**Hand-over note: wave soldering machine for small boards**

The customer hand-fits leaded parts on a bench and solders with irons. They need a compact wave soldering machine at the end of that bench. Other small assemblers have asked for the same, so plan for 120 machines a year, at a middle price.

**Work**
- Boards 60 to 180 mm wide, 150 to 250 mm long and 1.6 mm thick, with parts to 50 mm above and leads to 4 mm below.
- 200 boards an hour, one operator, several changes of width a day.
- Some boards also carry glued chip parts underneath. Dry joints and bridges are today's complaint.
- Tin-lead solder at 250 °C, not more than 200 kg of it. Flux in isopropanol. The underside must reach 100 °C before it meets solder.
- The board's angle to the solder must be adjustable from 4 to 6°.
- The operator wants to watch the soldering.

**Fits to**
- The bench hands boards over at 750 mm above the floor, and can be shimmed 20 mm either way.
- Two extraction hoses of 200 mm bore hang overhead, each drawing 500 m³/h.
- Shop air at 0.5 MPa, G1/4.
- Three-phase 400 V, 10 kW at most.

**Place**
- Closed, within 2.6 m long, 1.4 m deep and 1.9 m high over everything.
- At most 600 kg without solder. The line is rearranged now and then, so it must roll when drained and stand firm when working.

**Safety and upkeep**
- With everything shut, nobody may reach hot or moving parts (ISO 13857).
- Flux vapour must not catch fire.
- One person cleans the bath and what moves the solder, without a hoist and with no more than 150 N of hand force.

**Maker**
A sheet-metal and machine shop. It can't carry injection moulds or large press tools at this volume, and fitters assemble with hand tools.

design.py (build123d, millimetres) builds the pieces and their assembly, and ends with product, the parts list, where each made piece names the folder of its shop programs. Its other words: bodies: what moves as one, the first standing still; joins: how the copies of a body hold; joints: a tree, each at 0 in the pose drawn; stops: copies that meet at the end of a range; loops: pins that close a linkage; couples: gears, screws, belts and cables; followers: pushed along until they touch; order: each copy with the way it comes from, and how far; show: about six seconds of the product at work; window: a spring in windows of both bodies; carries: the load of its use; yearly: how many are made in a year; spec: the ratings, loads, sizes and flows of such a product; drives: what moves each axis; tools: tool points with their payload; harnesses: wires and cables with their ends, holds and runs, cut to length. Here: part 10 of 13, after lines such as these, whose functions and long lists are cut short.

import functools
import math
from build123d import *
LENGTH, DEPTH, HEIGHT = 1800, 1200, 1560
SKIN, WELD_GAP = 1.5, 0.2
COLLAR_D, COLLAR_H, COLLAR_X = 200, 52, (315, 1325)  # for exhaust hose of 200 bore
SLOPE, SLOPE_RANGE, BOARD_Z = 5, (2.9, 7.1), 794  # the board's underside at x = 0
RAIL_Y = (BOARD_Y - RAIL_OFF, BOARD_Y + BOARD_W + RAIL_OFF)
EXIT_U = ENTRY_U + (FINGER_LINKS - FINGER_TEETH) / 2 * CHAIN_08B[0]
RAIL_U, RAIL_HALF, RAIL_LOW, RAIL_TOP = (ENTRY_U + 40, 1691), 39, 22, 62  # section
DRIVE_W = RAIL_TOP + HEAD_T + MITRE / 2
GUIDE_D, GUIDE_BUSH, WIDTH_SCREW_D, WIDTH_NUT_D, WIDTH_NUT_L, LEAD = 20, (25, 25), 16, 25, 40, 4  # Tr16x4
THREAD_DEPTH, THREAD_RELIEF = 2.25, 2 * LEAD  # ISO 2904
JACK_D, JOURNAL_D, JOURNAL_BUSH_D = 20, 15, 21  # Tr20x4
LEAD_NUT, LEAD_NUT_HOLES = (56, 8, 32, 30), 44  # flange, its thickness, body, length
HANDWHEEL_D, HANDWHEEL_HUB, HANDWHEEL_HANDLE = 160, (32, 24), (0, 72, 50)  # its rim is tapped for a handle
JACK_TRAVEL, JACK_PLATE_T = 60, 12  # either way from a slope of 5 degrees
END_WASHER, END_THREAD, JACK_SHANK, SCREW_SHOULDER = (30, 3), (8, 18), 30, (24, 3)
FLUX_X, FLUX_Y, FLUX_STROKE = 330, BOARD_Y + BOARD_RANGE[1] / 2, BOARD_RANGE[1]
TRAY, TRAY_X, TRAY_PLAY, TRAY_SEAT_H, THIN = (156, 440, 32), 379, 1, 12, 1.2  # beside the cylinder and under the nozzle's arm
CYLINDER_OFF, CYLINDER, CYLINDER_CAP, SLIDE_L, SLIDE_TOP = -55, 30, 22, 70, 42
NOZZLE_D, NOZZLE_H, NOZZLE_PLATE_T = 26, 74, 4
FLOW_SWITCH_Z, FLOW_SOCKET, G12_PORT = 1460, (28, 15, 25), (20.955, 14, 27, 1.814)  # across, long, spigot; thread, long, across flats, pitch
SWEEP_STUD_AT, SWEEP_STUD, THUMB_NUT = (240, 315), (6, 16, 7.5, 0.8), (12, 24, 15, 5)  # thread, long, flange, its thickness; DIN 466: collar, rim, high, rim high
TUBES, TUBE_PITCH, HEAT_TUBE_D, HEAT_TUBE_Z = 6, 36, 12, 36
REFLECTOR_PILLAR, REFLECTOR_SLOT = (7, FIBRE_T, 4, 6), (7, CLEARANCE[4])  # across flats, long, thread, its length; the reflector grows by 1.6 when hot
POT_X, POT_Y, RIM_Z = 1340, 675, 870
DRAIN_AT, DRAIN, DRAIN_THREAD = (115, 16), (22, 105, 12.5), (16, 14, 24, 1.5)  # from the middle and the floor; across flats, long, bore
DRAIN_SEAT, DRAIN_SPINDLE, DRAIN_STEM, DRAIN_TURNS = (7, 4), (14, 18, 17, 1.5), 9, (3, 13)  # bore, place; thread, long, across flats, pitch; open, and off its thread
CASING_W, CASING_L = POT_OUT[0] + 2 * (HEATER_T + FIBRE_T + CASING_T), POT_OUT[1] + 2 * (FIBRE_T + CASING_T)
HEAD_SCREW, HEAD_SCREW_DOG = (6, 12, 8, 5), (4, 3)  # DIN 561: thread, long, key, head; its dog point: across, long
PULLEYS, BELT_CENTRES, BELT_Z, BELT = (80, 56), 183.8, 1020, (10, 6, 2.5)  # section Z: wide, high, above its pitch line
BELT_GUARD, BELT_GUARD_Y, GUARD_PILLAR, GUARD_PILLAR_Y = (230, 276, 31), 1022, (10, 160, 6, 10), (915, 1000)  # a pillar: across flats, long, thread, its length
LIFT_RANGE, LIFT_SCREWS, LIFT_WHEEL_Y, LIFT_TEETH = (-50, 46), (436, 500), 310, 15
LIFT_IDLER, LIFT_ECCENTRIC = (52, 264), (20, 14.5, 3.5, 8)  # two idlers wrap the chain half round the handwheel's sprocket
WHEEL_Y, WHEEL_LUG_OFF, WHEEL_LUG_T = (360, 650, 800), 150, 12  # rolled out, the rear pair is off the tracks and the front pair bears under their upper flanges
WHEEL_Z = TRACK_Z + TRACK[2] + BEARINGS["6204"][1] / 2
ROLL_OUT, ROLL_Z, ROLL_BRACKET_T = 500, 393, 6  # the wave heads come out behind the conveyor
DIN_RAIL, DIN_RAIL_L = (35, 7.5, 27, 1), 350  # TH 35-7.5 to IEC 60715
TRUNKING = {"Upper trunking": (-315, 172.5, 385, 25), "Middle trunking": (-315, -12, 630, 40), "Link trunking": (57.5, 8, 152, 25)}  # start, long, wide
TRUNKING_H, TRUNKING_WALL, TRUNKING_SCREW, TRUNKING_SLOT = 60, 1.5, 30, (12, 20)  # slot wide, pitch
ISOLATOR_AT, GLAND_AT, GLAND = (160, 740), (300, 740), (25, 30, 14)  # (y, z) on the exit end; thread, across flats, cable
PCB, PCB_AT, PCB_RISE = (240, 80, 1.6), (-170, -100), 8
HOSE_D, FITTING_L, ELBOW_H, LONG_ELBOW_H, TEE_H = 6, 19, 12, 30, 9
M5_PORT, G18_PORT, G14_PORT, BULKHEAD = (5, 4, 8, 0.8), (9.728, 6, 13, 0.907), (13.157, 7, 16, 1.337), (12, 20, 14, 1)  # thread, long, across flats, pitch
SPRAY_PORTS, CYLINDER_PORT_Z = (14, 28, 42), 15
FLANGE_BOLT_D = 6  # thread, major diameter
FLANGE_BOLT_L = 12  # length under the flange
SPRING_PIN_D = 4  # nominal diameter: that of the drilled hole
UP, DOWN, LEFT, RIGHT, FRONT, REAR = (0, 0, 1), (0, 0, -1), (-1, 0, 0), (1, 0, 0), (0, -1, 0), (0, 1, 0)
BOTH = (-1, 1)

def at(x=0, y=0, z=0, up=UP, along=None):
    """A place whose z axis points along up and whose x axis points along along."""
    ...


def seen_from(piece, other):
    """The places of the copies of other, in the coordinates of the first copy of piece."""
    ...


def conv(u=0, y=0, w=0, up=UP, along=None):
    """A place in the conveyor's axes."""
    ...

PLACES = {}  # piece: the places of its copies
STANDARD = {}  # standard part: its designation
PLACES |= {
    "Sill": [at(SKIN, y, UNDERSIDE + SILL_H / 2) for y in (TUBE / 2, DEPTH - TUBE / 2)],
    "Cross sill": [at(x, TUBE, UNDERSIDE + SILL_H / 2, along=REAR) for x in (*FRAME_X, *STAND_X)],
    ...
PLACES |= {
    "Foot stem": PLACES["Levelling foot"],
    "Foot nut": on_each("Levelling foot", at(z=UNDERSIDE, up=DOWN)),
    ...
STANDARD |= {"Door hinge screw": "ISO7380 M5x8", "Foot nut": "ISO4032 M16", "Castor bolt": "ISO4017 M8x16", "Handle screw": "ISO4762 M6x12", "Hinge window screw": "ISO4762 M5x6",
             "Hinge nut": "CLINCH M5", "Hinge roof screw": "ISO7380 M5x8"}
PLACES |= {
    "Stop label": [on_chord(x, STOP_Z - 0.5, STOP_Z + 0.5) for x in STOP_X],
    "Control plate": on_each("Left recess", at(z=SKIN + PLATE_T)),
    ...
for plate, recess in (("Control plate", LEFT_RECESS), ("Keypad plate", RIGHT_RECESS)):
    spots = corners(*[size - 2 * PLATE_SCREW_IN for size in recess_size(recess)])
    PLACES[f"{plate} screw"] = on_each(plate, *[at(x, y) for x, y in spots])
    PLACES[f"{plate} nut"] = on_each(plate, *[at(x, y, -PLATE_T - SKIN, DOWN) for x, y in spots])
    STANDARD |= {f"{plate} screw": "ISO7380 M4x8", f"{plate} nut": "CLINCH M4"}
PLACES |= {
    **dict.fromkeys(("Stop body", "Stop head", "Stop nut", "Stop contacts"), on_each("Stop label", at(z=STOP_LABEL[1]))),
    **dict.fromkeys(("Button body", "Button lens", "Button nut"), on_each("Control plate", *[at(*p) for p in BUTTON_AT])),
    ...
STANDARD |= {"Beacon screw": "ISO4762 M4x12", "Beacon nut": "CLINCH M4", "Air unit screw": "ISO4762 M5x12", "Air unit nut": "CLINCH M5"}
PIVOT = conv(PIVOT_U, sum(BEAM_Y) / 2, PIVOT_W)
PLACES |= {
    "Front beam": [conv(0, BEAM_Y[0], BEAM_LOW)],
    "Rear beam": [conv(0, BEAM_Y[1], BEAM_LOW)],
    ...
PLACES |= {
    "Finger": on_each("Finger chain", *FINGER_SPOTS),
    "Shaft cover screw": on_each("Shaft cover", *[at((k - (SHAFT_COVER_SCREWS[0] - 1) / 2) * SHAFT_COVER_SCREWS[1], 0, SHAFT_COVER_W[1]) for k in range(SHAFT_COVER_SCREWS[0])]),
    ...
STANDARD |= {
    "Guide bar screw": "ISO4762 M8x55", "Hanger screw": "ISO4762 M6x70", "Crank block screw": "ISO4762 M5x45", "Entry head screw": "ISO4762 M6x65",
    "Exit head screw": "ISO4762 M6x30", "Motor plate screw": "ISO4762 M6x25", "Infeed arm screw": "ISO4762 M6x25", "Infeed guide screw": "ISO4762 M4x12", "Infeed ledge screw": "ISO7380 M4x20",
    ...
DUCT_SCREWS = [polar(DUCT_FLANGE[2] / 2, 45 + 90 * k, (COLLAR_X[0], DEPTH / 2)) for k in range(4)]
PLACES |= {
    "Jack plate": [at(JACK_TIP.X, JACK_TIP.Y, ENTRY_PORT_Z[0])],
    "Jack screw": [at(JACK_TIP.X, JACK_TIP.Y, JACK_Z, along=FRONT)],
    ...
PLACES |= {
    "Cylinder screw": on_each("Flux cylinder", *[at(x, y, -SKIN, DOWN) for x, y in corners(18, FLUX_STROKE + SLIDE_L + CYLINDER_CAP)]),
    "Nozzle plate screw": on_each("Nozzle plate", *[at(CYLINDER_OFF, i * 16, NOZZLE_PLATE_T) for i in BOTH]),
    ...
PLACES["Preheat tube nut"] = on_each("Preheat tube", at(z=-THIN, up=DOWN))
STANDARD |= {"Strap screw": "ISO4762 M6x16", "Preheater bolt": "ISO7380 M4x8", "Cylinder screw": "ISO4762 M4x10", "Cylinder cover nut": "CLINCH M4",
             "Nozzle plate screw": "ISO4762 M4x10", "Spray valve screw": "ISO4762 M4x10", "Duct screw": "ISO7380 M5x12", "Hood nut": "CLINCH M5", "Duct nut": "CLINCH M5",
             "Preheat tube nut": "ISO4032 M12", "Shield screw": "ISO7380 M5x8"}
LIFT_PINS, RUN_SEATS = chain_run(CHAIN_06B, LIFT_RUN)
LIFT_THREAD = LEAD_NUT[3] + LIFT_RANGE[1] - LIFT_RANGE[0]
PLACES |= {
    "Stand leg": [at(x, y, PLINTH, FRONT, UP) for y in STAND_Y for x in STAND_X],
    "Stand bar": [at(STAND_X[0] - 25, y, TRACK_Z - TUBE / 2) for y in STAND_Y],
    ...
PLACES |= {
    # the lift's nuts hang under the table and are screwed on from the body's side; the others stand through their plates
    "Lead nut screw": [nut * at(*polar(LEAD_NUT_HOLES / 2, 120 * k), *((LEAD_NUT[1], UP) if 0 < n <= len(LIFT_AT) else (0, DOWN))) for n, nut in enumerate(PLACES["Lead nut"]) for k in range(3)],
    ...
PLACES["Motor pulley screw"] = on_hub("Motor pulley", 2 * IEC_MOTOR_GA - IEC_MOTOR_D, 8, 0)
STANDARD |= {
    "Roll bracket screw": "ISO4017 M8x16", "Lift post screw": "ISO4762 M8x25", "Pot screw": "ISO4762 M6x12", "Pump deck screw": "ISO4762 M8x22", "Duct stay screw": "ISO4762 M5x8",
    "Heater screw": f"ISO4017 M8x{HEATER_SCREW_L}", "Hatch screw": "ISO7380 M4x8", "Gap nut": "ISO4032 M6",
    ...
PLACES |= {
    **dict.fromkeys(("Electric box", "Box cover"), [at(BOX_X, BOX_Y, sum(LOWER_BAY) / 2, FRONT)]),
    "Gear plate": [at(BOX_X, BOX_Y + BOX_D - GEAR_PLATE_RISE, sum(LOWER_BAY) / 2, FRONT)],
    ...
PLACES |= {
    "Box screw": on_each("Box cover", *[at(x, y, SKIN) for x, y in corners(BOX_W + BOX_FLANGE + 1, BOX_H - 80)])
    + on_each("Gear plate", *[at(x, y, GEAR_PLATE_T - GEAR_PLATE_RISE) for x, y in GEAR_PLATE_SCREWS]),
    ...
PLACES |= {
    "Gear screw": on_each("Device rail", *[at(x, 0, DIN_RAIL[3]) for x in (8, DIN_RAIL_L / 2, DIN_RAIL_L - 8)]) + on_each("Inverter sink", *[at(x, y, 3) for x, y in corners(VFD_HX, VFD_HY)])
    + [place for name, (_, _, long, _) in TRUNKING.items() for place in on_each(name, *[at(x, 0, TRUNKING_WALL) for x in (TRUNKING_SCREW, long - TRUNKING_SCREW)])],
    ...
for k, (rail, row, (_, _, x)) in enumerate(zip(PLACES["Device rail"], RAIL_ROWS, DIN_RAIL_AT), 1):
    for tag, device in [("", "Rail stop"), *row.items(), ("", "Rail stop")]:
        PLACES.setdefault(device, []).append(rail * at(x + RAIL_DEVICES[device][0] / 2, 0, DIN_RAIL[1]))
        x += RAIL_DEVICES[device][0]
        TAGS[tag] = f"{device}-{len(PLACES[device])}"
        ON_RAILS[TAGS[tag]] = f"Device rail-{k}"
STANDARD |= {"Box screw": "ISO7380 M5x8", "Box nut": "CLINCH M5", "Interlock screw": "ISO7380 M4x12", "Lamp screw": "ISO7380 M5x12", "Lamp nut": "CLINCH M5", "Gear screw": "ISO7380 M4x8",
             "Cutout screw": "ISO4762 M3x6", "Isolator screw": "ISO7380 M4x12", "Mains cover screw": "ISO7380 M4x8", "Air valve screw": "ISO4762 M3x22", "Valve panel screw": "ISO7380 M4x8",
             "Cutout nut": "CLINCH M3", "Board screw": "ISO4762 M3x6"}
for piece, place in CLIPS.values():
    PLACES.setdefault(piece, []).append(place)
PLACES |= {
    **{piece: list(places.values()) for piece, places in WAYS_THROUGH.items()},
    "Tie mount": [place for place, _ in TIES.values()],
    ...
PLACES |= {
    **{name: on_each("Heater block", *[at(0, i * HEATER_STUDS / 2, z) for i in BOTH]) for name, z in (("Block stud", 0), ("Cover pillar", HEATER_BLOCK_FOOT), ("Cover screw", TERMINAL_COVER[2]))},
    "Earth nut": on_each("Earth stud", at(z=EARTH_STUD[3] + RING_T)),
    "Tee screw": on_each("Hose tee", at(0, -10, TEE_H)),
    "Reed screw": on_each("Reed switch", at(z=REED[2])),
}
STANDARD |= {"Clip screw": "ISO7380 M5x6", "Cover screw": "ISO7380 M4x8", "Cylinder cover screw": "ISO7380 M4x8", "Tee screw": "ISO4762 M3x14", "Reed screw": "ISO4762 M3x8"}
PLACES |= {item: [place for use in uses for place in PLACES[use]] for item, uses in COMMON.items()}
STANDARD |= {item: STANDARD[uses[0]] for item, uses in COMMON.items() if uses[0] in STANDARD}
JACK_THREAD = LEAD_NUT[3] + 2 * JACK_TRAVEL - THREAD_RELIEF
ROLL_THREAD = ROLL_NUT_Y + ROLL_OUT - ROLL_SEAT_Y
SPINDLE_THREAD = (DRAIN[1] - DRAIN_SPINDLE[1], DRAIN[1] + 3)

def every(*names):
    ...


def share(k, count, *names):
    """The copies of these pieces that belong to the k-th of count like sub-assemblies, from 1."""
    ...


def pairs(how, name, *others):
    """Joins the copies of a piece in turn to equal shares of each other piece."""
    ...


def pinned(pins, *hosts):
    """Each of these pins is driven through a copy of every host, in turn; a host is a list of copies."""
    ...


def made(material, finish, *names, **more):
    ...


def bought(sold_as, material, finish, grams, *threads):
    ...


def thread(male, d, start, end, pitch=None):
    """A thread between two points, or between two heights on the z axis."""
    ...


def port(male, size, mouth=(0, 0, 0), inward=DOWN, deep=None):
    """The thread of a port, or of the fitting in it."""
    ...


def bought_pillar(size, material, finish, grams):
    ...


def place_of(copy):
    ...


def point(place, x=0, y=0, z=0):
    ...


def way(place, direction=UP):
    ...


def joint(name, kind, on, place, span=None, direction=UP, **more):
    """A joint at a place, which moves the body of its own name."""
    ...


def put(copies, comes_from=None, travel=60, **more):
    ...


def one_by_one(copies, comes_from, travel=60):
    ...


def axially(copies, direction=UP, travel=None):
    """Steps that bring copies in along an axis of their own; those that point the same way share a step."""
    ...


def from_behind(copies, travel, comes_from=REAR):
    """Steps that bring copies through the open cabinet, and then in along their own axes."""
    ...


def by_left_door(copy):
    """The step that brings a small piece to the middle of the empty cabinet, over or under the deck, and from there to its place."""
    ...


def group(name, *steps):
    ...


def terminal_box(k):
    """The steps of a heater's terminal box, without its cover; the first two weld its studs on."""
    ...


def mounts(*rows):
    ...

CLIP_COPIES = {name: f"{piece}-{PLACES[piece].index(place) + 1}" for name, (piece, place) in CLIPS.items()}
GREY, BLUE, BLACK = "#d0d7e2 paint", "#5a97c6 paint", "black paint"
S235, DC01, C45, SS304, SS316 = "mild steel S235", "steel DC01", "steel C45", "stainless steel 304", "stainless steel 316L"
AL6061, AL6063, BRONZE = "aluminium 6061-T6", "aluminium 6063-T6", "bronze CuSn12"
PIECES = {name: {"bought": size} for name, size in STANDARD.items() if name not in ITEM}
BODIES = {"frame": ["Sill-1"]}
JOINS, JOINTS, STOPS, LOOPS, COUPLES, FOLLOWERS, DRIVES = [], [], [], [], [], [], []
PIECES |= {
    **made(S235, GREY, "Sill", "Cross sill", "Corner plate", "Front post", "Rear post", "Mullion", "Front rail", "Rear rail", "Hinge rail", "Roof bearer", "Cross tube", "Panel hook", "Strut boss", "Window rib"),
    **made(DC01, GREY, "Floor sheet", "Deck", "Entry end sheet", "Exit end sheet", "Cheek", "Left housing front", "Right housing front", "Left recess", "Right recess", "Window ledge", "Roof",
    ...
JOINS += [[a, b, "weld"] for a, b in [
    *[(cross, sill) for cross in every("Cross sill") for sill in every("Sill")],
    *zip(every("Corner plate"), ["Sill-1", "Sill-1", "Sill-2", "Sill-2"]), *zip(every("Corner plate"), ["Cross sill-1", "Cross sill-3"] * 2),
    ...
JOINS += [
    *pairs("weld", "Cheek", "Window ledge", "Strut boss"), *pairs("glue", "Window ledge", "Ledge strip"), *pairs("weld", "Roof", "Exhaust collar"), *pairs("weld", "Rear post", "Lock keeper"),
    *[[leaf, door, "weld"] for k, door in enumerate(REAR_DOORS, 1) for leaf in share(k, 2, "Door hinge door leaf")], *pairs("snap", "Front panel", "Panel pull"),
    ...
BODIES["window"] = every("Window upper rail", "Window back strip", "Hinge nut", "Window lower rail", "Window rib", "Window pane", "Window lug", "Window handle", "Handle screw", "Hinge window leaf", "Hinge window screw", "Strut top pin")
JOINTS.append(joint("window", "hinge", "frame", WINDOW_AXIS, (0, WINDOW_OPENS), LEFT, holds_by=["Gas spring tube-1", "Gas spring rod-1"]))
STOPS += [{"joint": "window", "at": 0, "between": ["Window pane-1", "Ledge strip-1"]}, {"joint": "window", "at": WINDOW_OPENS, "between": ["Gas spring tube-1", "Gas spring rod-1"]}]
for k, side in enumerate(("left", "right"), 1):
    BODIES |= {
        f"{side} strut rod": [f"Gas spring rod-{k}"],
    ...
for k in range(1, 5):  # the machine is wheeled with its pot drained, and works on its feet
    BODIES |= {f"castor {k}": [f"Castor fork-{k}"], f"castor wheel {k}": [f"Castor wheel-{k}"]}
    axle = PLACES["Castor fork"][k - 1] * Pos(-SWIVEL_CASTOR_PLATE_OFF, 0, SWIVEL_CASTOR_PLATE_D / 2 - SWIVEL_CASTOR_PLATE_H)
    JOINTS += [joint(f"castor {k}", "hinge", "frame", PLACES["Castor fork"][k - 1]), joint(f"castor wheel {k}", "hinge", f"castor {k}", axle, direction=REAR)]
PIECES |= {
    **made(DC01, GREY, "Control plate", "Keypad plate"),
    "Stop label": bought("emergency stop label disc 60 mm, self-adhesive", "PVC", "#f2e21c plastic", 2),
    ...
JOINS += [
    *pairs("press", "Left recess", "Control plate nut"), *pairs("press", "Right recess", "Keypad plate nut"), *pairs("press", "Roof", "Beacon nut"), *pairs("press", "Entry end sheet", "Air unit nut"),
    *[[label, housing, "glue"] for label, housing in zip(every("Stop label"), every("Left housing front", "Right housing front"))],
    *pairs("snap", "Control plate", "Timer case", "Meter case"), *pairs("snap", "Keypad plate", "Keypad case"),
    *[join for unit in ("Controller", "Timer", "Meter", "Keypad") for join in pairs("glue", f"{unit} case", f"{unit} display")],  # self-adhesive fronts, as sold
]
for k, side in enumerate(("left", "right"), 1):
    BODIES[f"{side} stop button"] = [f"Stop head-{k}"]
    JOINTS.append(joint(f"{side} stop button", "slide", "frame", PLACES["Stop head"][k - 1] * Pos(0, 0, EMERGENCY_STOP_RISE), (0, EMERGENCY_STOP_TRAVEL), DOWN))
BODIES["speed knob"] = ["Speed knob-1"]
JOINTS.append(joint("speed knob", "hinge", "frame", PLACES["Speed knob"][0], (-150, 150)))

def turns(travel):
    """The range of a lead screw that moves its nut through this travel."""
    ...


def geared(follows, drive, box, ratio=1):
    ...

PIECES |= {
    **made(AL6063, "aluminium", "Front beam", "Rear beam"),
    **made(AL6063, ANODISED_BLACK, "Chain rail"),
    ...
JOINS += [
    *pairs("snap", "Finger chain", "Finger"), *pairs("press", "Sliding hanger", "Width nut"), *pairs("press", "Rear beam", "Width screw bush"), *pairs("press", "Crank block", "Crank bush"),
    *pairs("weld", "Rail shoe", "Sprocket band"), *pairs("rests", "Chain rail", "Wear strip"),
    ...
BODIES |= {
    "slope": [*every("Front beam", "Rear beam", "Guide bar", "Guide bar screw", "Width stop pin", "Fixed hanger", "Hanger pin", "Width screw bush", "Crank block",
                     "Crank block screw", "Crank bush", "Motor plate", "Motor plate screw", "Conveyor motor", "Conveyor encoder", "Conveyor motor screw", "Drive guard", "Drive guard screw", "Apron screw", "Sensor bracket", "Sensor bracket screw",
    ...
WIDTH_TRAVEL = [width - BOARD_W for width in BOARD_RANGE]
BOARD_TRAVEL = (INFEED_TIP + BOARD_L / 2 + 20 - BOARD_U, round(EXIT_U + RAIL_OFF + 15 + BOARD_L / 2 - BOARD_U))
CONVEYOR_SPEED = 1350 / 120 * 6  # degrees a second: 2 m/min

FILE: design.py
JOINTS += [
    joint("slope", "hinge", "frame", PIVOT, [angle - SLOPE for angle in SLOPE_RANGE], FRONT),
    joint("width", "slide", "slope", PLACES["Hanger bush"][2], WIDTH_TRAVEL),
    joint("width crank", "hinge", "slope", PLACES["Crank bush"][0], turns(WIDTH_TRAVEL), DOWN, after={"board": BOARD_TRAVEL[1]}),
    joint("conveyor", "hinge", "slope", PLACES["Conveyor motor"][0]),
    joint("sliding sleeve", "hinge", "width", conv(EXIT_U, RAIL_Y[1], DRIVE_W, FRONT)),
    joint("cooling fan", "hinge", "slope", PLACES["Fan rotor"][0]),
    joint("board", "slide", "slope", PLACES["Board"][0], BOARD_TRAVEL, RIGHT, comes_out=True),
]
STOPS += [{"joint": "width", "at": end, "between": ["Sliding hanger-1", stop]} for end, stop in zip(WIDTH_TRAVEL, every("Width stop pin")[::2])]
COUPLES += [
    {"follows": "sliding sleeve", "drive": "conveyor", "ratio": 1, "between": ["Mitre sleeve-2", "Drive shaft-1"]},
]
DRIVES += [
    {"joint": "conveyor", "by": ["Conveyor motor-1", "Conveyor motor shaft-1"], "rated": 9, "peak": 10, "speed": CONVEYOR_SPEED, "brake": False},  # what the clutch passes
    {"joint": "cooling fan", "by": ["Fan frame-1", "Fan rotor-1"], "rated": 0.015, "peak": 0.02, "speed": 2600 * 6, "brake": False},
]
BUILD_RAILS = []
for k, (side, end, carrier, s) in enumerate((("front", "entry", "slope", 1), ("rear", "exit", "width", -1)), 1):
    BODIES[carrier] += [*share(k, 2, "Chain rail", "Wear strip", "Rail end", "Rail shoe", "Sprocket band", "Rail end screw", "Back bar", "Back bar screw", "Back brush", "Back brush screw", "Rail slider", "Slider screw",
                               "Slider dowel", "Hanger dowel", "Hanger screw", "Entry head", "Entry head screw", "Entry bush", "Exit head", "Exit head screw", "Exit head dowel", "Finger chain", "Finger", "Infeed post", "Infeed arm",
                               "Infeed arm screw", "Infeed guide", "Infeed guide screw", "Infeed ledge", "Infeed ledge screw", "Ledge dowel", "Idler pin", "Chain rest pin", "Infeed chain", "Brush box", "Brush",
                               "Brush box screw", "Brush screw", "Infeed eccentric", "Tension screw", "Take-up screw", "Take-up nut"), *share(k, 6, "Mitre case", "Mitre screw"), *share(k + 2, 6, "Mitre case", "Mitre screw")]
    BODIES |= {
        f"{side} exit sprocket": [f"Mitre output-{k}", *share(2 * k, 4, "Finger sprocket", "Sprocket set screw")],
        f"{side} entry sprocket": [*share(k, 2, "Entry shaft", "Entry collar", "Entry collar screw"), *share(2 * k - 1, 4, "Finger sprocket", "Sprocket set screw"), f"Mitre sleeve-{k + 2}"],
        f"{side} infeed": [f"Mitre output-{k + 2}", *share(k, 2, "Infeed sprocket", "Infeed set screw")],
        f"{end} width screw": [f"Mitre output-{k + 4}", f"Spring pin-{k}", *share(k, 2, "Width screw", "Width coupling", "Width set screw")],
    }
    JOINTS += [
        joint(f"{side} exit sprocket", "hinge", carrier, PLACES["Mitre case"][k - 1], direction=(0, 0, s)),
        joint(f"{side} entry sprocket", "hinge", carrier, PLACES["Entry bush"][k - 1], direction=(0, 0, -s)),
        joint(f"{side} infeed", "hinge", carrier, PLACES["Mitre case"][k + 1], direction=(0, 0, s)),
        joint(f"{end} width screw", "hinge", "slope", PLACES["Mitre case"][k + 3]),
    ]
    COUPLES += [
        geared(f"{side} exit sprocket", "conveyor" if k == 1 else "sliding sleeve", k), geared(f"{side} infeed", f"{side} entry sprocket", k + 2), geared(f"{end} width screw", "width crank", k + 4),
        {"follows": f"{side} entry sprocket", "drive": f"{side} exit sprocket", "ratio": 1, "between": share(k, 2, "Finger sprocket"), "belt": f"Finger chain-{k}"},
        {"follows": "width", "drive": f"{end} width screw", "ratio": -LEAD / 360, "between": [f"Width nut-{k}", f"Width screw-{k}"]},
    ]
    for where, idler in zip(("root", "tip", "lower"), share(k, 2, "Infeed idler", "Tension idler")):
        BODIES[f"{side} {where} idler"] = [idler]
        JOINTS.append(joint(f"{side} {where} idler", "hinge", carrier, place_of(idler), direction=(0, 0, -s)))
        COUPLES.append({"follows": f"{side} {where} idler", "drive": f"{side} infeed", "between": [idler, f"Infeed sprocket-{k}"], "belt": f"Infeed chain-{k}"})
    inward, outward, above, below = (0, s, 0), (0, -s, 0), way(conv()), way(conv(), DOWN)
    BUILD_RAILS.append(group(
        f"{side} rail", put(f"Chain rail-{k}"), put(share(k, 2, "Wear strip"), way(conv(), RIGHT), RAIL_U[1] - RAIL_U[0] + 10), put(f"Rail slider-{k}", way(conv(), LEFT), 220),
        group(f"{side} shoe", put(f"Rail shoe-{k}"), put(f"Sprocket band-{k}", above)), put(f"@{side} shoe", way(conv(), RIGHT)),
        *axially(share(k, 2, "Rail end"), RIGHT), put(share(k, 2, "Back bar", "Back brush"), below), *axially(share(k, 2, "Rail end screw", "Back bar screw", "Back brush screw")),
        group(f"{side} exit head", put(f"Exit head-{k}"), put(share(k, 6, "Mitre case", "Mitre sleeve", "Mitre output"), above), *axially(share(k, 6, "Mitre screw")),
              put(f"Finger sprocket-{2 * k}", below), *axially(share(2 * k, 4, "Sprocket set screw"))),
        put(f"@{side} exit head", above), *axially(share(k, 2, "Exit head screw", "Exit head dowel"), travel=35),
        group(f"{side} entry head", put(f"Take-up screw-{k}"), *one_by_one(share(k, 2, "Take-up nut", "Entry head"), way(conv(), LEFT))),
        put(f"Infeed post-{k}", below), put(f"@{side} entry head", above), *axially(share(k, 2, "Entry head screw", "Entry bush")),
        group(f"{side} entry shaft", put(f"Entry shaft-{k}"), put(f"Finger sprocket-{2 * k - 1}", above), *axially(share(2 * k - 1, 4, "Sprocket set screw"))),
        put(f"@{side} entry shaft", below), *axially(share(k, 2, "Entry collar", "Entry collar screw")),
        put(f"Finger chain-{k}", in_place="threaded"), *axially(share(k, 2, "Finger"), REAR),
        group(f"{side} infeed", put(f"Infeed arm-{k}"), put(share(k, 2, "Chain rest pin", "Infeed ledge"), inward), *axially(share(k, 2, "Infeed ledge screw")), put(share(k, 2, "Ledge dowel"), inward),
              put(share(k + 2, 6, "Mitre case", "Mitre sleeve", "Mitre output"), outward), *axially(share(k + 2, 6, "Mitre screw")),
              put(share(k, 2, "Infeed sprocket", "Infeed idler", "Tension idler"), inward), *axially(share(k, 2, "Infeed set screw")),
              put(share(k, 2, "Idler pin", "Infeed eccentric"), inward), *axially(share(k, 2, "Tension screw")),
              put(f"Infeed chain-{k}", in_place="wound"), put(f"Infeed guide-{k}", above), *axially(share(k, 2, "Infeed guide screw"))),
        put(f"@{side} infeed", below, 80), *axially(share(k, 2, "Infeed arm screw")),
        group(f"{side} brush", put(f"Brush box-{k}"), put(f"Brush-{k}", inward), *axially([*share(k, 2, "Brush screw"), *every("Port elbow")[2 * k + 3:2 * k + 5]])),
        put(f"@{side} brush", outward), *axially(share(k, 2, "Brush box screw")),
        *axially(share(k, 2, "Slider dowel", "Hanger dowel"), travel=25), put(every("Fixed hanger" if k == 1 else "Sliding hanger"), above), *axially(share(k, 2, "Hanger screw", "Slider screw")),
        *(axially(every("Hanger bush", "Width nut") + share(1, 2, "Grease nipple"), travel=60) if k == 2 else [])))
UPHILL, DOWNHILL, ABOVE, BELOW = [way(conv(), direction) for direction in (RIGHT, LEFT, UP, DOWN)]
BUILD_CONVEYOR = [
    put("Front beam-1"), put("Beam cap-1", DOWNHILL), put(every("Guide bar"), REAR), *axially(share(1, 2, "Guide bar screw")),
    BUILD_RAILS[0], put("@front rail", REAR, 550), *axially(every("Hanger pin") + share(1, 2, "Width stop pin"), travel=40),
    BUILD_RAILS[1], put("@rear rail", REAR, 350), *axially(share(2, 2, "Width stop pin"), travel=40),
    group("drive shaft", put("Drive coupling-1"), *one_by_one(["Clutch lining-1", "Clutch hub-1", "Clutch lining-2", "Clutch ring-1"], FRONT), *axially(every("Clutch spring", "Clutch screw")),
          put("Drive shaft-1", FRONT), *axially(every("Clutch set screw"))),
    put("@drive shaft", REAR, 560), group("rear beam", put("Rear beam-1"), put("Beam cap-2", DOWNHILL)), put("@rear beam", REAR),
    *axially(share(2, 2, "Guide bar screw") + every("Width screw bush")),
    *[step for k in (1, 2) for step in (
        group(f"width screw {k}", put(share(k + 4, 6, "Mitre case", "Mitre sleeve", "Mitre output")), *one_by_one(share(k, 2, "Width coupling", "Width screw"), REAR),
              *axially([*share(k, 2, "Width set screw"), f"Spring pin-{k}"], travel=25)),
        put(f"@width screw {k}", FRONT, 640))],
    *axially(share(3, 3, "Mitre screw")), put("Line shaft-1", DOWNHILL, 1700),
    put("Motor plate-1", REAR), *axially(every("Motor plate screw", "Motor plate dowel"), travel=30),
    group("board sensor", put("Sensor bracket-1"), put(every("Board sensor", "Board sensor lens"), UPHILL), *axially(every("Sensor screw"))),
    put("@board sensor", ABOVE), *axially(every("Sensor bracket screw")),
    *[step for k in (1, 2) for step in (group(f"pivot block {k}", put(f"Pivot block-{k}"), put(share(k, 2, "Pivot block dowel"), ABOVE)), put(f"@pivot block {k}", BELOW))],
    *axially(every("Pivot block screw"), travel=100),
    group("yoke", put("Yoke tube-1"), put(every("Yoke leg", "Fan plate"), ABOVE), *axially(["Earth stud-3", "Earth nut-3"]),
          put(every("Fan frame", "Fan rotor", "Fan leads"), ABOVE), put("Fan guard-1", ABOVE), *axially(every("Fan screw"))),
    put("@yoke", BELOW, 150), *axially(every("Yoke screw"), travel=100), put("Drive guard-1", path=[[15 * v for v in ABOVE], [150 * v for v in UPHILL]]),
    *axially(every("Drive guard screw", "Apron screw") + mounts("beam", "fan")),
    *axially(list(CLIP_COPIES.values())[9:] + every("Clip screw")[9:]),
]
FINISH_CONVEYOR = [
    *axially(every("Pivot pin"), travel=35), put(every("Conveyor motor", "Conveyor encoder", "Conveyor motor shaft"), REAR, 45),
    *axially(every("Conveyor motor screw")), *from_behind(mounts("encoder"), 20),
    put(every("Coupling set screw"), path=[[100 * v for v in BELOW], [0, 500, 0]]),
    put("Crank block-1", DOWNHILL, 100), *axially(every("Crank block screw")), put(every("Crank bush"), DOWNHILL, 100),
    group("crank", put("Crank hub-1"), put("Crank arm-1", DOWNHILL), put("Crank handle-1", DOWNHILL)), put("@crank", DOWNHILL, 80), put("Spring pin-3", FRONT),
    put("Shaft cover-1", FRONT, 400), *axially(every("Shaft cover screw")),
]

# ---- Product: slope jack, fluxer and preheater ----
SOLD_CYLINDER = f"rodless air cylinder, bore 16, stroke {FLUX_STROKE}, guided, cushioned, magnet piston"
PIECES |= {
    **made(S235, GREY, "Jack plate", "Duct flange"),
    **made(C45, "blackened steel", "Jack screw", threads=[thread(True, JACK_D, 0, JACK_THREAD, LEAD)]),
    **made(BRONZE, "bronze", "Lead nut", threads=[thread(False, JACK_D, 0, LEAD_NUT[3], LEAD)]),
    **made(SS304, "stainless steel", "Flux tray", "Cylinder cover", "Nozzle plate", "Preheater casing", "Preheater strap", "Reflector", "Preheater screen", "Spray shield", "Sweep slide"),
    **made(DC01, BLACK, "Hood top", "Hood side", "Hood back", "Hood partition", "Filter rail"),
    **made(DC01, GREY, "Hood duct", "Tray seat"),
    **made("ceramic fibre board", "white ceramic", "Preheater lining"),
    "Handwheel": bought(f"dished handwheel 160, bore 15, hub drilled across for a pin of {SPRING_PIN_D}, rim tapped M8", "aluminium", BLACK, 520,
                        thread(False, 8, HANDWHEEL_HANDLE, (*HANDWHEEL_HANDLE[:2], HANDWHEEL_HANDLE[2] - 12))),
    "End washer": bought("thick washer 8.4 x 30 x 3", "steel", "zinc steel", 15),
    "Flux cylinder": bought(SOLD_CYLINDER, "aluminium", "aluminium", 480, *[port(False, M5_PORT, point(place), way(place, DOWN), 7) for place in seen_from("Flux cylinder", "Port elbow")[:2]],
                            *[thread(False, 3, tuple(point(place)), tuple(point(place, z=-6))) for place in seen_from("Flux cylinder", "Reed switch")[:1]],
                            *[thread(False, 4, tuple(point(place, z=-SKIN)), tuple(point(place, z=-SKIN - 10))) for place in seen_from("Flux cylinder", "Cylinder screw")]),
    "Flux slide": bought(SOLD_CYLINDER, "aluminium", "aluminium", 110, *[thread(False, 4, (0, i * 16, SLIDE_TOP), (0, i * 16, SLIDE_TOP - 8)) for i in BOTH]),
    "Mist filter": bought("stainless baffle mist filter 220 x 220 x 25 in a drawer frame 320 long, to order", SS304, "stainless steel", 750),
    "Spray valve": bought("automatic air spray valve, needle shut-off, orifice 1 mm, ports M5", SS304, "stainless steel", 240, *[thread(False, 4, (0, i * 8, 0), (0, i * 8, 8)) for i in BOTH],
                          *[port(False, M5_PORT, (NOZZLE_D / 2, 0, z), LEFT, 6) for z in SPRAY_PORTS]),
    "Reflector pillar": bought_pillar(REFLECTOR_PILLAR, SS304, "stainless steel", 8),
    "Preheater glass": bought("glass-ceramic pane 621 x 281 x 4, clear to infrared, 750 C, edges seamed", "glass", "clear", 1760),
    "Duct socket": bought("weld socket G1/2 x 15 with spigot", S235, GREY, 34, port(False, G12_PORT, (0, 0, FLOW_SOCKET[1]), deep=FLOW_SOCKET[1] + 2 * THIN)),
    "Airflow switch": bought("paddle switch for air ducts, G1/2, sealed contact closes above 3 m/s, 24 V 1 A, two leads", SS304, "stainless steel", 140, port(True, G12_PORT)),
    "Sweep stud": bought("weld stud M6 x 16, ISO 13918", "steel", "nickel", 4, thread(True, SWEEP_STUD[0], SWEEP_STUD[3], SWEEP_STUD[1])),
    "Thumb nut": bought("knurled thumb nut DIN 466 M6, A2", SS304, "stainless steel", 23, thread(False, SWEEP_STUD[0], 0, THUMB_NUT[2])),
    "Preheater bolt": {"bought": STANDARD["Preheater bolt"], "material": SS304, "finish": "stainless steel"},
    "Preheat tube": bought("infrared heating tube 230 V 600 W, 520 mm, M12 gland", SS304, "dark grey steel", 190, thread(True, HEAT_TUBE_D, -16, 0)),
}
JOINS += [
    ["Jack plate-1", "Cross tube-4", "weld"], *pairs("weld", "Hood top", "Hood side", "Hood back", "Hood partition", "Filter rail"), *pairs("press", "Hood top", "Hood nut"), *pairs("weld", "Hood duct", "Duct flange"),
    *pairs("press", "Deck", "Cylinder cover nut"), *[[nut, "Duct flange-2", "press"] for nut in every("Duct nut")], *pairs("weld", "Deck", "Tray seat"), *pairs("rests", "Tray seat", "Flux tray"),
    *pairs("weld", "Deck", "Sweep stud"), *pairs("weld", "Hood duct", "Duct socket"), *pairs("weld", "Preheater casing", "Preheater strap"),
    *pairs("rests", "Preheater casing", "Preheater lining", "Preheater glass"), *pairs("rests", "Preheater glass", "Preheater screen"), *[["Mist filter-1", rail, "rests"] for rail in every("Filter rail")],
]
BODIES["slope"] += every("Preheater casing", "Preheater lining", "Reflector", "Preheater screen", "Preheater strap", "Strap screw", "Preheater bolt", "Reflector pillar", "Preheat tube", "Preheat tube nut",
                         "Preheater glass", "Spray shield", "Shield screw")

BODIES |= {
    "sweep": ["Sweep slide-1", *share(2, 2, "Reed switch", "Reed screw")],
    "slope jack": ["Jack screw-1", "Handwheel-1", *share(1, 3, "Handwheel pin")],
    "fluxer": every("Flux slide", "Nozzle plate", "Nozzle plate screw", "Spray valve", "Spray valve screw"),
}
JACK_TURN = JACK_TRAVEL / LEAD * 360
JOINTS += [
    joint("slope jack", "screw", "frame", PLACES["Lead nut"][0], (-JACK_TURN, JACK_TURN), DOWN, pitch=LEAD, after={"lift wheel": turns(LIFT_RANGE)[1]}),
    joint("fluxer", "slide", "frame", PLACES["Flux slide"][0] * Pos(0, 0, CYLINDER), (-FLUX_STROKE / 2, FLUX_STROKE / 2), REAR),
    joint("sweep", "slide", "frame", PLACES["Reed switch"][1], WIDTH_TRAVEL, RIGHT, holds_by=["Thumb nut-1", "Sweep slide-1"]),
]
FOLLOWERS.append({"joint": "slope", "between": ["Yoke tube-1", "Jack screw-1"], "toward": -1})
STOPS += [
    {"joint": "slope jack", "at": -JACK_TURN, "between": ["Jack screw-1", "Lead nut-1"]}, {"joint": "slope jack", "at": JACK_TURN, "between": ["Handwheel-1", "Lead nut-1"]},
    *[{"joint": "fluxer", "at": i * FLUX_STROKE / 2, "between": ["Flux slide-1", "Flux cylinder-1"]} for i in BOTH],
    *[{"joint": "sweep", "at": end, "between": ["Sweep slide-1", "Sweep stud-1"]} for end in WIDTH_TRAVEL],
]
DRIVES.append({"joint": "fluxer", "by": ["Flux cylinder-1", "Flux slide-1"], "rated": 80, "peak": 120, "speed": 400, "brake": False})  # bore 16 at 0.4 and 0.6 MPa
BUILD_CONVEYOR += [
    group("preheater", put("Preheater casing-1"), *axially(every("Cutout nut")), *terminal_box(2)[:2], put(every("Preheater strap"), BELOW, 260),
          put(every("Reflector pillar"), ABOVE, 110), put("Preheater lining-1", ABOVE, 110),
          group("reflector", put("Reflector-1"), put(every("Preheat tube nut"), ABOVE), *axially(every("Preheat tube"), travel=580)), put("@reflector", ABOVE, 110),
          put(every("Preheater bolt"), ABOVE, 130), put("Thermocouple nut-1", ABOVE), put("Thermocouple-2", REAR, 110),
          put("Thermal cutout-1", REAR), *axially(every("Cutout screw")), *terminal_box(2)[2:], *axially(["Preheater clip-1", "Clip screw-9"]), put("Preheater glass-1", ABOVE), put("Preheater screen-1", ABOVE)),
    put("Spray shield-1", BELOW, 260), *axially(every("Shield screw")), put("@preheater", BELOW, 260), *axially(every("Strap screw")),
    *axially(["Gap nut-1", "Front gap screw-1"]),
]
FIT_FLUXER = [
    group("fluxer", put("Nozzle plate-1"), put("Spray valve-1", UP), *axially(every("Spray valve screw")), put(every("Flux cylinder", "Flux slide"), DOWN), *axially(every("Nozzle plate screw")),
          *axially(every("Port elbow")[:5] + share(1, 2, "Reed switch", "Reed screw"))),
    group("sweep slide", put("Sweep slide-1"), *axially(share(2, 2, "Reed switch", "Reed screw"))), put("@sweep slide", UP), put("Thumb nut-1", path=[[0, 0, 60], [0, DEPTH, 0]]),
    put("Flux tray-1", UP), put("@fluxer", UP), *[by_left_door(screw) for screw in every("Cylinder screw")],
    put("Cylinder cover-1", UP, 100), *axially(every("Cylinder cover screw"), travel=100),
]
FIT_JACK = [
    put("Lead nut-1", UP), *axially(share(1, 6, "Lead nut screw")), put("Jack screw-1", UP, 200),
    put("Handwheel-1", path=[[0, 0, -30], [-30, 0, 0], [0, DEPTH, 0]]), *axially(share(1, 3, "Handwheel pin"), travel=600),
]
FIT_HOOD = [
    group("hood duct", put("Duct flange-1"), put("Hood duct-1", UP), put("Duct flange-2", UP), *axially(every("Duct nut")), put("Duct socket-1", LEFT), put("Airflow switch-1", LEFT, 150)),
    put("@hood duct", path=[[0, 0, -90], [0, DEPTH, 0]]),
    *axially(share(2, 2, "Duct screw"), travel=80),
    group("hood", put("Hood top-1"), *axially(every("Hood nut"), travel=200), put(every("Filter rail", "Hood partition"), DOWN, 200), put("Hood side-1", FRONT), put("Hood back-1", REAR)),
    put("@hood", REAR, DEPTH),
    *[put(screw, path=[[0, 0, 100], [x - COLLAR_X[0], 0, 0], [0, DEPTH, 0]]) for screw, (x, _) in zip(every("Duct screw"), DUCT_SCREWS)],
    put("Mist filter-1", REAR, DEPTH),
]

# ---- Product: solder station ----
PIECES |= {
    **made(S235, GREY, "Stand leg", "Stand bar", "Pot track", "Roll bearing plate"),
    **made(S235, BLACK, "Carriage plate", "Wheel lug", "Wheel pin", "Lift table", "Rim bar", "Motor bracket"),
    **made(DC01, BLACK, "Pot casing", "Casing front", "Casing end", "Heater hatch", "Roll bracket", "Belt guard"),
    **made("structural steel S355", BLACK, "Heater strap"),
    **made(S235, "blackened steel", "Pump deck"),
    **made(C45, "blackened steel", "Roll screw", threads=[thread(True, JACK_D, SCREW_SHOULDER[1] + THREAD_RELIEF, ROLL_THREAD, LEAD)]),
    **made(C45, "blackened steel", "Lift screw", threads=[thread(True, JACK_D, THREAD_RELIEF, LIFT_THREAD, LEAD)]),
    **made(C45, "blackened steel", "Lift shaft", "Lift post", "Lift eccentric", "Pump housing"),
    **made(AL6061, "aluminium", "Pump pulley", "Motor pulley"),
    **made("ceramic fibre board", "white ceramic", "Floor lining", "Side lining", "Front lining", "End lining"),
    **made(SS316, "stainless steel", "Pot trough", "Pot front", "Pot back", "Duct floor", "Duct wall", "Duct lid", "Baffle", "Duct post", "Duct stay", "Chip wave cap", "Chip wave cheek",
           "Front wave guide", "Rear wave guide", "Wave tray", "Weir plate", "Main wave cheek", "Pump shaft", "Impeller", "Return chute", "Drain spout"),
    **made(SS316, "stainless steel", "Drain pipe", threads=[port(True, DRAIN_THREAD), port(False, DRAIN_SPINDLE, (0, 0, DRAIN[1]))]),
    **made(SS316, "stainless steel", "Drain spindle", threads=[thread(True, DRAIN_SPINDLE[0], *SPINDLE_THREAD, DRAIN_SPINDLE[3])]),  # its thread runs in nickel paste
    "Drain nut": bought("weld nut DIN 929 M16 x 1.5, A4", SS316, "stainless steel", 29, thread(False, DRAIN_THREAD[0], 0, 13, DRAIN_THREAD[3])),
    **{name: {"bought": STANDARD[name], "material": SS316, "finish": "stainless steel"} for name in ("Weir screw", "Duct stay screw", "Heater screw", "Front gap screw", "Rear gap screw", "Gap nut")},
    "Wave head screw": bought("hexagon set screw with dog point DIN 561 M6 x 12, A4", SS316, "stainless steel", 4.5, thread(True, HEAD_SCREW[0], 0, HEAD_SCREW[1] - HEAD_SCREW_DOG[1])),
    "Carriage wheel": {"bought": "BEARING 6204"},
    "Pump bearing inner": {"bought": "BEARING 6202"},  # C4 play, a shield on the outer side, grease for 260 C
    "Pump bearing outer": {"bought": "BEARING 6202"},
    "Pump circlip": bought("retaining ring DIN 472, 35 x 1.5", "spring steel", "blackened steel", 4),
    "Motor bracket screw": bought("hex flange bolt M6 x 12, class 8.8, zinc plated, DIN 6921", "steel", "zinc steel", 7.5, thread(True, FLANGE_BOLT_D, -2, -FLANGE_BOLT_L)),
    "Thrust bearing seat": bought("axial ball bearing 15 x 28 x 9", "bearing steel 100Cr6", "steel", 15),
    "Thrust bearing ring": bought("axial ball bearing 15 x 28 x 9", "bearing steel 100Cr6", "steel", 8),
    "Journal bush": bought("oiled bronze bush 15 x 21 x 12", "sintered bronze", "bronze", 14),
    "Lift collar": bought(f"shaft collar DIN 705 B, bore {JOURNAL_D}, for a pin of {SPRING_PIN_D}", "steel", "blackened steel", 28),
    "Lift sprocket": bought(f"chain wheel 06B, {LIFT_TEETH} teeth, bore 15, hub drilled across for a pin of {SPRING_PIN_D}", C45, "blackened steel", 160),
    "Lift idler": bought(f"idler sprocket 06B, {LIFT_TEETH} teeth, flange bush, bore {LIFT_ECCENTRIC[0]}", C45, "blackened steel", 85),
    "Lift chain": bought(f"chain 06B-1, {len(LIFT_PINS)} pitches with a connecting link", "steel", "grey steel", 830),
    "Pump belt": bought("V-belt Z 10 x 6, 582 pitch length, heat resistant", "rubber", "black rubber", 34),
    "Guard pillar": bought_pillar(GUARD_PILLAR, "steel", "zinc steel", 58),
    "Floor heater": bought("heating plate 630 x 284 x 14, 230 V 1500 W, with thermal cut-out 350 C and two steel thrust pads", "aluminium", "grey steel", 5200),
    "Side heater": bought("heating plate 630 x 148 x 14, 230 V 1500 W, with thermal cut-out 350 C and two steel thrust pads", "aluminium", "grey steel", 3200),
}
JOINS += [
    *[[leg, sill, "weld"] for leg, sill in zip(every("Stand leg"), ["Cross sill-4", "Cross sill-5"] * 2)], *pairs("weld", "Stand bar", "Stand leg"),
    *[[track, bar, "weld"] for track in every("Pot track") for bar in every("Stand bar")], ["Roll bearing plate-1", "Stand bar-1", "weld"],
    *pairs("weld", "Carriage plate", "Wheel lug"), *pairs("weld", "Wheel lug", "Wheel pin"), *pairs("press", "Wheel pin", "Carriage wheel"),
    *[[bush, "Carriage plate-1", "press"] for bush in every("Journal bush")[:5]], ["Journal bush-6", "Roll bearing plate-1", "press"], *pairs("press", "Lift table", "Table bush"),
    *pairs("rests", "Carriage plate", "Thrust bearing seat"),
    *pairs("weld", "Lift table", "Pot casing"), *pairs("weld", "Pot casing", "Casing front", "Casing end", "Rim bar", "Heater strap"), *pairs("weld", "Pot trough", "Pot front", "Pot back", "Return chute"),
    *pairs("weld", "Drain pipe", "Drain spout"),
    *pairs("weld", "Duct wall", "Duct floor", "Duct lid"), *pairs("weld", "Duct lid", "Duct post"), *pairs("weld", "Duct floor", "Duct stay"), *pairs("weld", "Pot front", "Drain nut"),
    *pairs("weld", "Chip wave cap", "Chip wave cheek"), *pairs("weld", "Front wave guide", "Main wave cheek"), *pairs("weld", "Rear wave guide", "Main wave cheek"),
    *pairs("weld", "Wave tray", "Rear wave guide", "Main wave cheek"), *pairs("rests", "Duct wall", "Baffle"),
    *pairs("glue", "Casing front", "Front lining"), *pairs("glue", "Heater hatch", "End lining"), *pairs("glue", "Pot casing", "Floor lining", "Side lining"),  # with refractory cement
    *pairs("weld", "Pump shaft", "Impeller"), *pairs("press", "Pump shaft", "Pump bearing inner"), *pairs("snap", "Pump housing", "Pump circlip"),
    *pinned("Lift sprocket pin", every("Lift sprocket"), every("Lift screw", "Lift shaft")), *pinned("Lift collar pin", every("Lift collar"), every("Lift screw")),
    *pinned("Handwheel pin", every("Handwheel"), every("Jack screw", "Lift shaft", "Roll screw")), *pinned("Pump pulley pin", every("Pump pulley"), every("Pump shaft")),
]
BODIES |= {
    "pot roll-out": [*every("Carriage plate", "Wheel lug", "Wheel pin", "Carriage wheel", "Roll bracket", "Roll bracket screw", "Thrust bearing seat", "Lift chain", "Lift post", "Lift post screw"),
                     *every("Lift eccentric", "Lift eccentric screw"), *every("Journal bush")[:5], *share(6, 6, "Lead nut", "Lead nut screw")],
    "roll-out wheel": ["Roll screw-1", "Handwheel-3", *share(3, 3, "Handwheel pin"), "Crank handle-2", "End washer-5", *share(5, 5, "End screw")],
    "lift wheel": ["Lift shaft-1", "Handwheel-2", *share(2, 3, "Handwheel pin"), *share(5, 5, "Lift sprocket", "Lift sprocket pin", "Thrust bearing ring")],
    "drain valve": ["Drain spindle-1"],
    "pot lift": [*every("Lift table", "Table bush", "Pot casing", "Casing front", "Casing end", "Rim bar", "Floor lining", "Side lining", "Front lining", "End lining", "Floor heater", "Side heater",
                        "Pot trough", "Pot front", "Pot back", "Pot screw", "Pump deck", "Pump deck screw", "Duct floor", "Duct wall", "Duct lid", "Baffle", "Duct post", "Duct post screw", "Duct stay", "Duct stay screw",
                        "Chip wave cap", "Chip wave cheek", "Front wave guide", "Rear wave guide", "Wave tray", "Main wave cheek", "Wave head screw", "Pump housing", "Pump screw", "Pump bearing outer",
                        "Pump belt", "Motor bracket", "Motor bracket screw", "Pump motor", "Pump motor cowl", "Pump motor screw", "Drain nut", "Drain pipe", "Drain spout", "Return chute",
                        "Weir plate", "Weir screw", "Guard pillar", "Belt guard", "Guard screw", "Pump circlip",
                        "Heater hatch", "Hatch screw", "Heater strap", "Heater screw", "Rear gap screw"), *share(2, 2, "Grease nipple", "Gap nut"),
                 *[copy for k in range(2, 6) for copy in share(k, 6, "Lead nut", "Lead nut screw")]],
}
BODIES["slope"] += ["Front gap screw-1", "Gap nut-1"]
JOINTS += [
    joint("pot roll-out", "slide", "frame", at(POT_X, sum(WHEEL_Y) / 2, WHEEL_Z), (0, ROLL_OUT), REAR),
    joint("roll-out wheel", "hinge", "frame", PLACES["Journal bush"][5], turns((0, ROLL_OUT)), after={"lift wheel": turns(LIFT_RANGE)[1], "right door lock": 90, "right rear door": 100}),
    joint("pot lift", "slide", "pot roll-out", PLACES["Table bush"][0], LIFT_RANGE, DOWN),
    joint("drain valve", "screw", "pot lift", PLACES["Drain pipe"][0] * Pos(0, 0, DRAIN[1]), (0, 360 * DRAIN_TURNS[1]), pitch=DRAIN_SPINDLE[3], comes_out=True),
    joint("lift wheel", "hinge", "pot roll-out", PLACES["Journal bush"][4], turns(LIFT_RANGE), after={"slope jack": JACK_TURN}),  # at a lesser slope the gap screws take the conveyor up with the pot
]
COUPLES.append({"follows": "pot roll-out", "drive": "roll-out wheel", "ratio": -LEAD / 360, "between": ["Lead nut-6", "Roll screw-1"]})
STOPS += [
    {"joint": "pot roll-out", "at": 0, "between": ["Lead nut-6", "Roll screw-1"]}, {"joint": "pot roll-out", "at": ROLL_OUT, "between": ["Lead nut-6", "End washer-5"]},
    {"joint": "pot lift", "at": LIFT_RANGE[0], "between": ["Lead nut-2", "Lift screw-1"]}, {"joint": "pot lift", "at": LIFT_RANGE[1], "between": ["Lead nut-2", "End washer-1"]},
    {"joint": "drain valve", "at": 0, "between": ["Drain spindle-1", "Drain pipe-1"]},
]
for k in range(1, 5):
    BODIES[f"lift screw {k}"] = [*share(k, 4, "Lift screw", "Lift collar", "Lift collar pin"), *share(k, 5, "Lift sprocket", "Lift sprocket pin", "Thrust bearing ring", "End washer", "End screw")]
    JOINTS.append(joint(f"lift screw {k}", "hinge", "pot roll-out", PLACES["Journal bush"][k - 1]))
    COUPLES += [{"follows": f"lift screw {k}", "drive": "lift wheel", "ratio": 1, "between": [f"Lift sprocket-{k}", "Lift sprocket-5"], "belt": "Lift chain-1"},
                {"follows": "pot lift", "drive": f"lift screw {k}", "ratio": -LEAD / 360, "between": [f"Lead nut-{k + 1}", f"Lift screw-{k}"]}]
for k, idler in enumerate(every("Lift idler"), 1):
    BODIES[f"lift idler {k}"] = [idler]
    JOINTS.append(joint(f"lift idler {k}", "hinge", "pot roll-out", place_of(idler), direction=DOWN))
    COUPLES.append({"follows": f"lift idler {k}", "drive": "lift wheel", "ratio": -1, "between": [idler, "Lift sprocket-5"], "belt": "Lift chain-1", "crossed": True})
BUILD_DUCTS, FIT_PUMPS = [], []
PUMP_RATIO = PULLEYS[1] / PULLEYS[0]
for k, (wave, head, cheek) in enumerate((("chip", every("Chip wave cap"), "Chip wave cheek"), ("main", every("Front wave guide", "Rear wave guide", "Wave tray"), "Main wave cheek")), 1):
    BODIES[f"{wave} pump"] = share(k, 2, "Pump shaft", "Impeller", "Pump bearing inner", "Pump pulley", "Pump pulley pin")
    BODIES[f"{wave} pump motor"] = share(k, 2, "Pump motor shaft", "Motor pulley", "Motor pulley screw")
    JOINTS += [joint(f"{wave} pump", "hinge", "pot lift", PLACES["Pump housing"][k - 1]), joint(f"{wave} pump motor", "hinge", "pot lift", PLACES["Pump motor"][k - 1])]
    COUPLES.append({"follows": f"{wave} pump motor", "drive": f"{wave} pump", "between": [f"Motor pulley-{k}", f"Pump pulley-{k}"], "belt": f"Pump belt-{k}"})
    DRIVES.append({"joint": f"{wave} pump", "by": [f"Pump motor-{k}", f"Pump motor shaft-{k}"], "rated": round(1.2 / PUMP_RATIO, 1), "peak": round(1.8 / PUMP_RATIO, 1),
                   "speed": 1350 * 6 * PUMP_RATIO, "brake": False})
    BUILD_DUCTS += [
        group(f"{wave} duct", put(f"Duct floor-{k}"), *one_by_one(share(k, 2, "Duct wall", "Duct lid", "Duct post"), UP, 150), put(f"Duct stay-{k}", FRONT), put(f"Baffle-{k}", UP),
              group(f"{wave} head", put(f"{cheek}-1"), *one_by_one(head, REAR), put(f"{cheek}-2", REAR)), put(f"@{wave} head", UP), *axially(share(k, 2, "Wave head screw"))),
        put(f"@{wave} duct", DOWN), *axially(share(k, 2, "Duct post screw")),
    ]
    FIT_PUMPS += [
        group(f"{wave} pump", put(f"Pump shaft-{k}"), put(f"Impeller-{k}", DOWN), put(f"Pump housing-{k}", UP, 160),
              *[put(copies, UP, 100) for n in (2 * k - 1, 2 * k) for copies in (share(n, 4, "Pump bearing inner", "Pump bearing outer"), f"Pump circlip-{n}")], *axially([f"Grease nipple-{k + 2}"])),
        put(f"@{wave} pump", UP, 150), *axially(share(k, 2, "Pump screw")), put(f"Pump pulley-{k}", UP), *axially(share(k, 2, "Pump pulley pin"), travel=36),
        group(f"{wave} motor", put(f"Motor bracket-{k}"), put(share(k, 2, "Pump motor", "Pump motor cowl", "Pump motor shaft"), DOWN, 80), *axially(share(k, 2, "Pump motor screw")),
              put(f"Motor pulley-{k}", UP), *axially(share(k, 2, "Motor pulley screw"), travel=30)),
        put(f"@{wave} motor", REAR), *axially(share(k, 2, "Motor bracket screw")), put(f"Pump belt-{k}", in_place="wound"),
    ]
WELD_STAND = [put(every("Stand leg"), UP), put(every("Stand bar"), UP), put(every("Pot track"), UP), put("Roll bearing plate-1", DOWN), put(every("Pivot post", "Jack plate"), UP)]
FIT_SOLDER_STATION = [
    put("Journal bush-6", REAR),
    group("solder station", put("Carriage plate-1"), put(every("Wheel lug"), DOWN), *axially(every("Wheel pin", "Carriage wheel")), put(every("Journal bush")[:5], UP),
          put(every("Lift post", "Thrust bearing seat", "Thrust bearing ring"), UP), *axially(every("Lift post screw")), put(every("Lift sprocket"), UP),
          put(every("Lift idler"), UP), put(every("Lift eccentric"), UP), *axially(every("Lift eccentric screw")),
          put(every("Lift screw", "Lift shaft"), UP, 80), put([*every("Lift collar"), "Handwheel-2"], DOWN),
          *axially([*every("Lift sprocket pin", "Lift collar pin"), *share(2, 3, "Handwheel pin")], travel=36), put("Lift chain-1", in_place="wound"),
          group("pot", put("Lift table-1"), put("Pot casing-1", UP), put(every("Casing front", "Casing end", "Rim bar"), UP, 200), put(every("Clip lug")[1:], UP),
                *axially(every("Heater strap"), travel=80),
                *terminal_box(1)[:2], put(every("Lead nut")[1:5] + every("Table bush"), DOWN),
                *axially(every("Lead nut screw")[3:15]),
                *[put(f"Floor lining-{2 + i}", path=[[-i * 40, 0, 0], [0, 0, 200]]) for i in BOTH], put("Floor lining-2", UP, 200),
                *[put(f"Side lining-{k}", path=[[-i * 40, 0, 0], [0, 0, 200]]) for k, i in enumerate(BOTH, 1)], put("Front lining-1", UP, 200),
                group("trough", put("Pot trough-1"), put("Pot front-1", FRONT), put("Pot back-1", REAR), put("Drain nut-1", UP, 170), put("Return chute-1", UP)),
                put("@trough", UP, 170), *axially(every("Pot screw")),
                put(every("Side heater", "Floor heater"), REAR, CASING_L), *axially(every("Heater screw")), *terminal_box(1)[2:],
                group("hatch", put("Heater hatch-1"), put("End lining-1", FRONT)), put("@hatch", REAR, 100), *axially(every("Hatch screw")),
                group("drain valve", put("Drain pipe-1"), put("Drain spout-1", DOWN)), put("@drain valve", FRONT), put("Drain spindle-1", FRONT, 120),
                group("ducts", put("Pump deck-1"), *BUILD_DUCTS, *axially(every("Weir plate", "Weir screw"))),
                put("@ducts", UP, 150), *axially(every("Pump deck screw", "Duct stay screw")),
                put("Thermocouple-1", UP, 110), *axially(list(CLIP_COPIES.values())[1:8] + every("Clip screw")[1:8]), *FIT_PUMPS,
                put(every("Guard pillar"), UP, 170), put("Belt guard-1", UP), *axially([*every("Guard screw"), "Gap nut-2", "Rear gap screw-1"])),
          put("@pot", UP, 100), *axially(every("End washer")[:4] + every("End screw")[:4])),
    put("@solder station", REAR, 900),
    group("roll-out screw", put("Roll bracket-1"), put("Lead nut-6", REAR), *axially(share(6, 6, "Lead nut screw")), put("Roll screw-1", FRONT, ROLL_THREAD + 10),
          *axially(["End washer-5", *share(5, 5, "End screw")])),
    put("@roll-out screw", path=[[0, 45, 0], [0, 0, -120], [0, DEPTH, 0]]), put(every("Roll bracket screw"), path=[[0, 0, -120], [0, DEPTH, 0]]),
    put("Handwheel-3", FRONT, 400), put(share(3, 3, "Handwheel pin"), path=[[40, 0, 0], [0, 0, -120], [0, -400, 0]]), put("Crank handle-2", FRONT, 400),
]

# ---- Product: electric box, valves and tanks ----
SOLD_DOOR_SWITCH = "snap-in door interlock switch 28 x 14, plunger, two contacts, tabs 4.8, 24 V 1 A"
PIECES |= {
    **made(DC01, GREY, "Electric box", "Box cover", "Interlock bracket", "Switch bracket", "Mains cover"),
    **made(S235, GREY, "Valve panel"),
    **made(S235, "zinc steel", "Gear plate"),
    **made(SS304, "stainless steel", "Tank tray"),
    "Device rail": bought(f"mounting rail TH 35-7.5, {DIN_RAIL_L} long", "steel", "zinc steel", 130),
    "Rail stop": bought("end clamp for 35 mm rail, 8 wide", "PA6", "grey plastic", 9),
    "Main breaker": bought("circuit breaker 3-pole C16 400 V", "PA6", "white plastic", 340),
    "Branch breaker": bought("circuit breaker 1-pole C6 230 V", "PA6", "white plastic", 110),
    "Contactor": bought("power contactor 3 x 25 A with a mirror contact, coil 24 V DC 5 W", "PA6", "dark grey plastic", 480),
    "Safety relay": bought("two-channel stop relay 24 V 2 W, 3 make contacts 6 A", "PA6", "yellow plastic", 190),
    "Power supply": bought("switching supply for 35 mm rail, 230 V to 24 V 4 A", "aluminium", "aluminium", 420),
    "Heater relay": bought("solid state contactor 3 x 20 A 400 V, input 4 to 32 V DC, with heat sink", "aluminium", "dark grey plastic", 650),
    "Terminal": bought("spring-clamp terminal 4 mm2 32 A for 35 mm rail", "PA6", "grey plastic", 10),
    "Neutral terminal": bought("neutral terminal 4 mm2 32 A for 35 mm rail, three spring clamps", "PA6", "blue plastic", 12),
    "Earth terminal": bought("spring-clamp earth terminal 4 mm2, its foot clamps a 35 mm rail", "PA6", "green plastic", 20),
    "Fan relay": bought("interface relay 6.2 wide for 35 mm rail, coil 24 V 0.2 W, contact 230 V 6 A", "PA6", "green plastic", 30),
    **{f"{name}{lid}": bought(f"slotted wiring duct {wide} x {TRUNKING_H} with lid, {long} long", "PVC", "grey plastic", round(long * grams))
       for name, (_, _, long, wide) in TRUNKING.items() for lid, grams in (("", 0.25), (" lid", 0.08))},
    **made("FR4", "green plastic", "Control board"),
    "Board pillar": bought(f"spacer M3 x {PCB_RISE}, male and female", "brass", "brass", 2, thread(True, 3, -6, 0), thread(False, 3, PCB_RISE, PCB_RISE - 6)),
    "Mains gland": bought("nylon gland M25 x 1.5 with locknut, for cable 5 x 4 mm2", "PA6", "black plastic", 14, thread(True, GLAND[0], -9, 0, 1.5)),
    "Gland nut": bought("nylon gland M25 x 1.5 with locknut, for cable 5 x 4 mm2", "PA6", "black plastic", 3, thread(False, GLAND[0], -SKIN - 6, -SKIN, 1.5)),
    "Thermocouple nut": {"bought": "ISO4035 M8x1", "material": SS304, "finish": "stainless steel"},
    "Thermal cutout": bought("thermal cut-out, ceramic bimetal disc, opens at 200 C, hand reset, 10 A", "alumina", "white plastic", 8),
    "Interlock switch": bought("coded magnetic safety switch 36 x 26 x 13, two contacts, 24 V 0.25 A", "PA6", "red plastic", 20),
    "Interlock magnet": bought("coded magnet 36 x 26 x 13 for a safety switch", "PA6", "red plastic", 20),
    "Door switch": bought(SOLD_DOOR_SWITCH, "PA6", "black plastic", 14),
    "Door switch plunger": bought(SOLD_DOOR_SWITCH, "acetal (POM)", "red plastic", 2),
    "Lamp base": bought("LED batten 600, 24 V 12 W, IP65", "aluminium", "aluminium", 330),
    "Lamp diffuser": bought("LED batten 600, 24 V 12 W, IP65", "PC", "white plastic", 60),
    "Dosing pump": bought("diaphragm pump 24 V 4 W, 10 to 300 mL/min, PTFE diaphragm, for alcohol", "PP", "black plastic", 170),
    "Spray regulator": bought("small air regulator G1/8, 0.05 to 0.4 MPa", "aluminium", BLACK, 90, *[thread(False, G18_PORT[0], (i * 15, 0, TEE_H), (i * 7, 0, TEE_H), G18_PORT[3]) for i in BOTH]),
    "Tank": bought("canister 5 L with cap", "HDPE", "white plastic", 330),
    "Tank cap": bought("canister 5 L with cap", "HDPE", "black plastic", 12),
    "Strainer": bought("push-on suction strainer 14 x 30 for tube 6, gauze 0.15", "PP", "white plastic", 3),
}
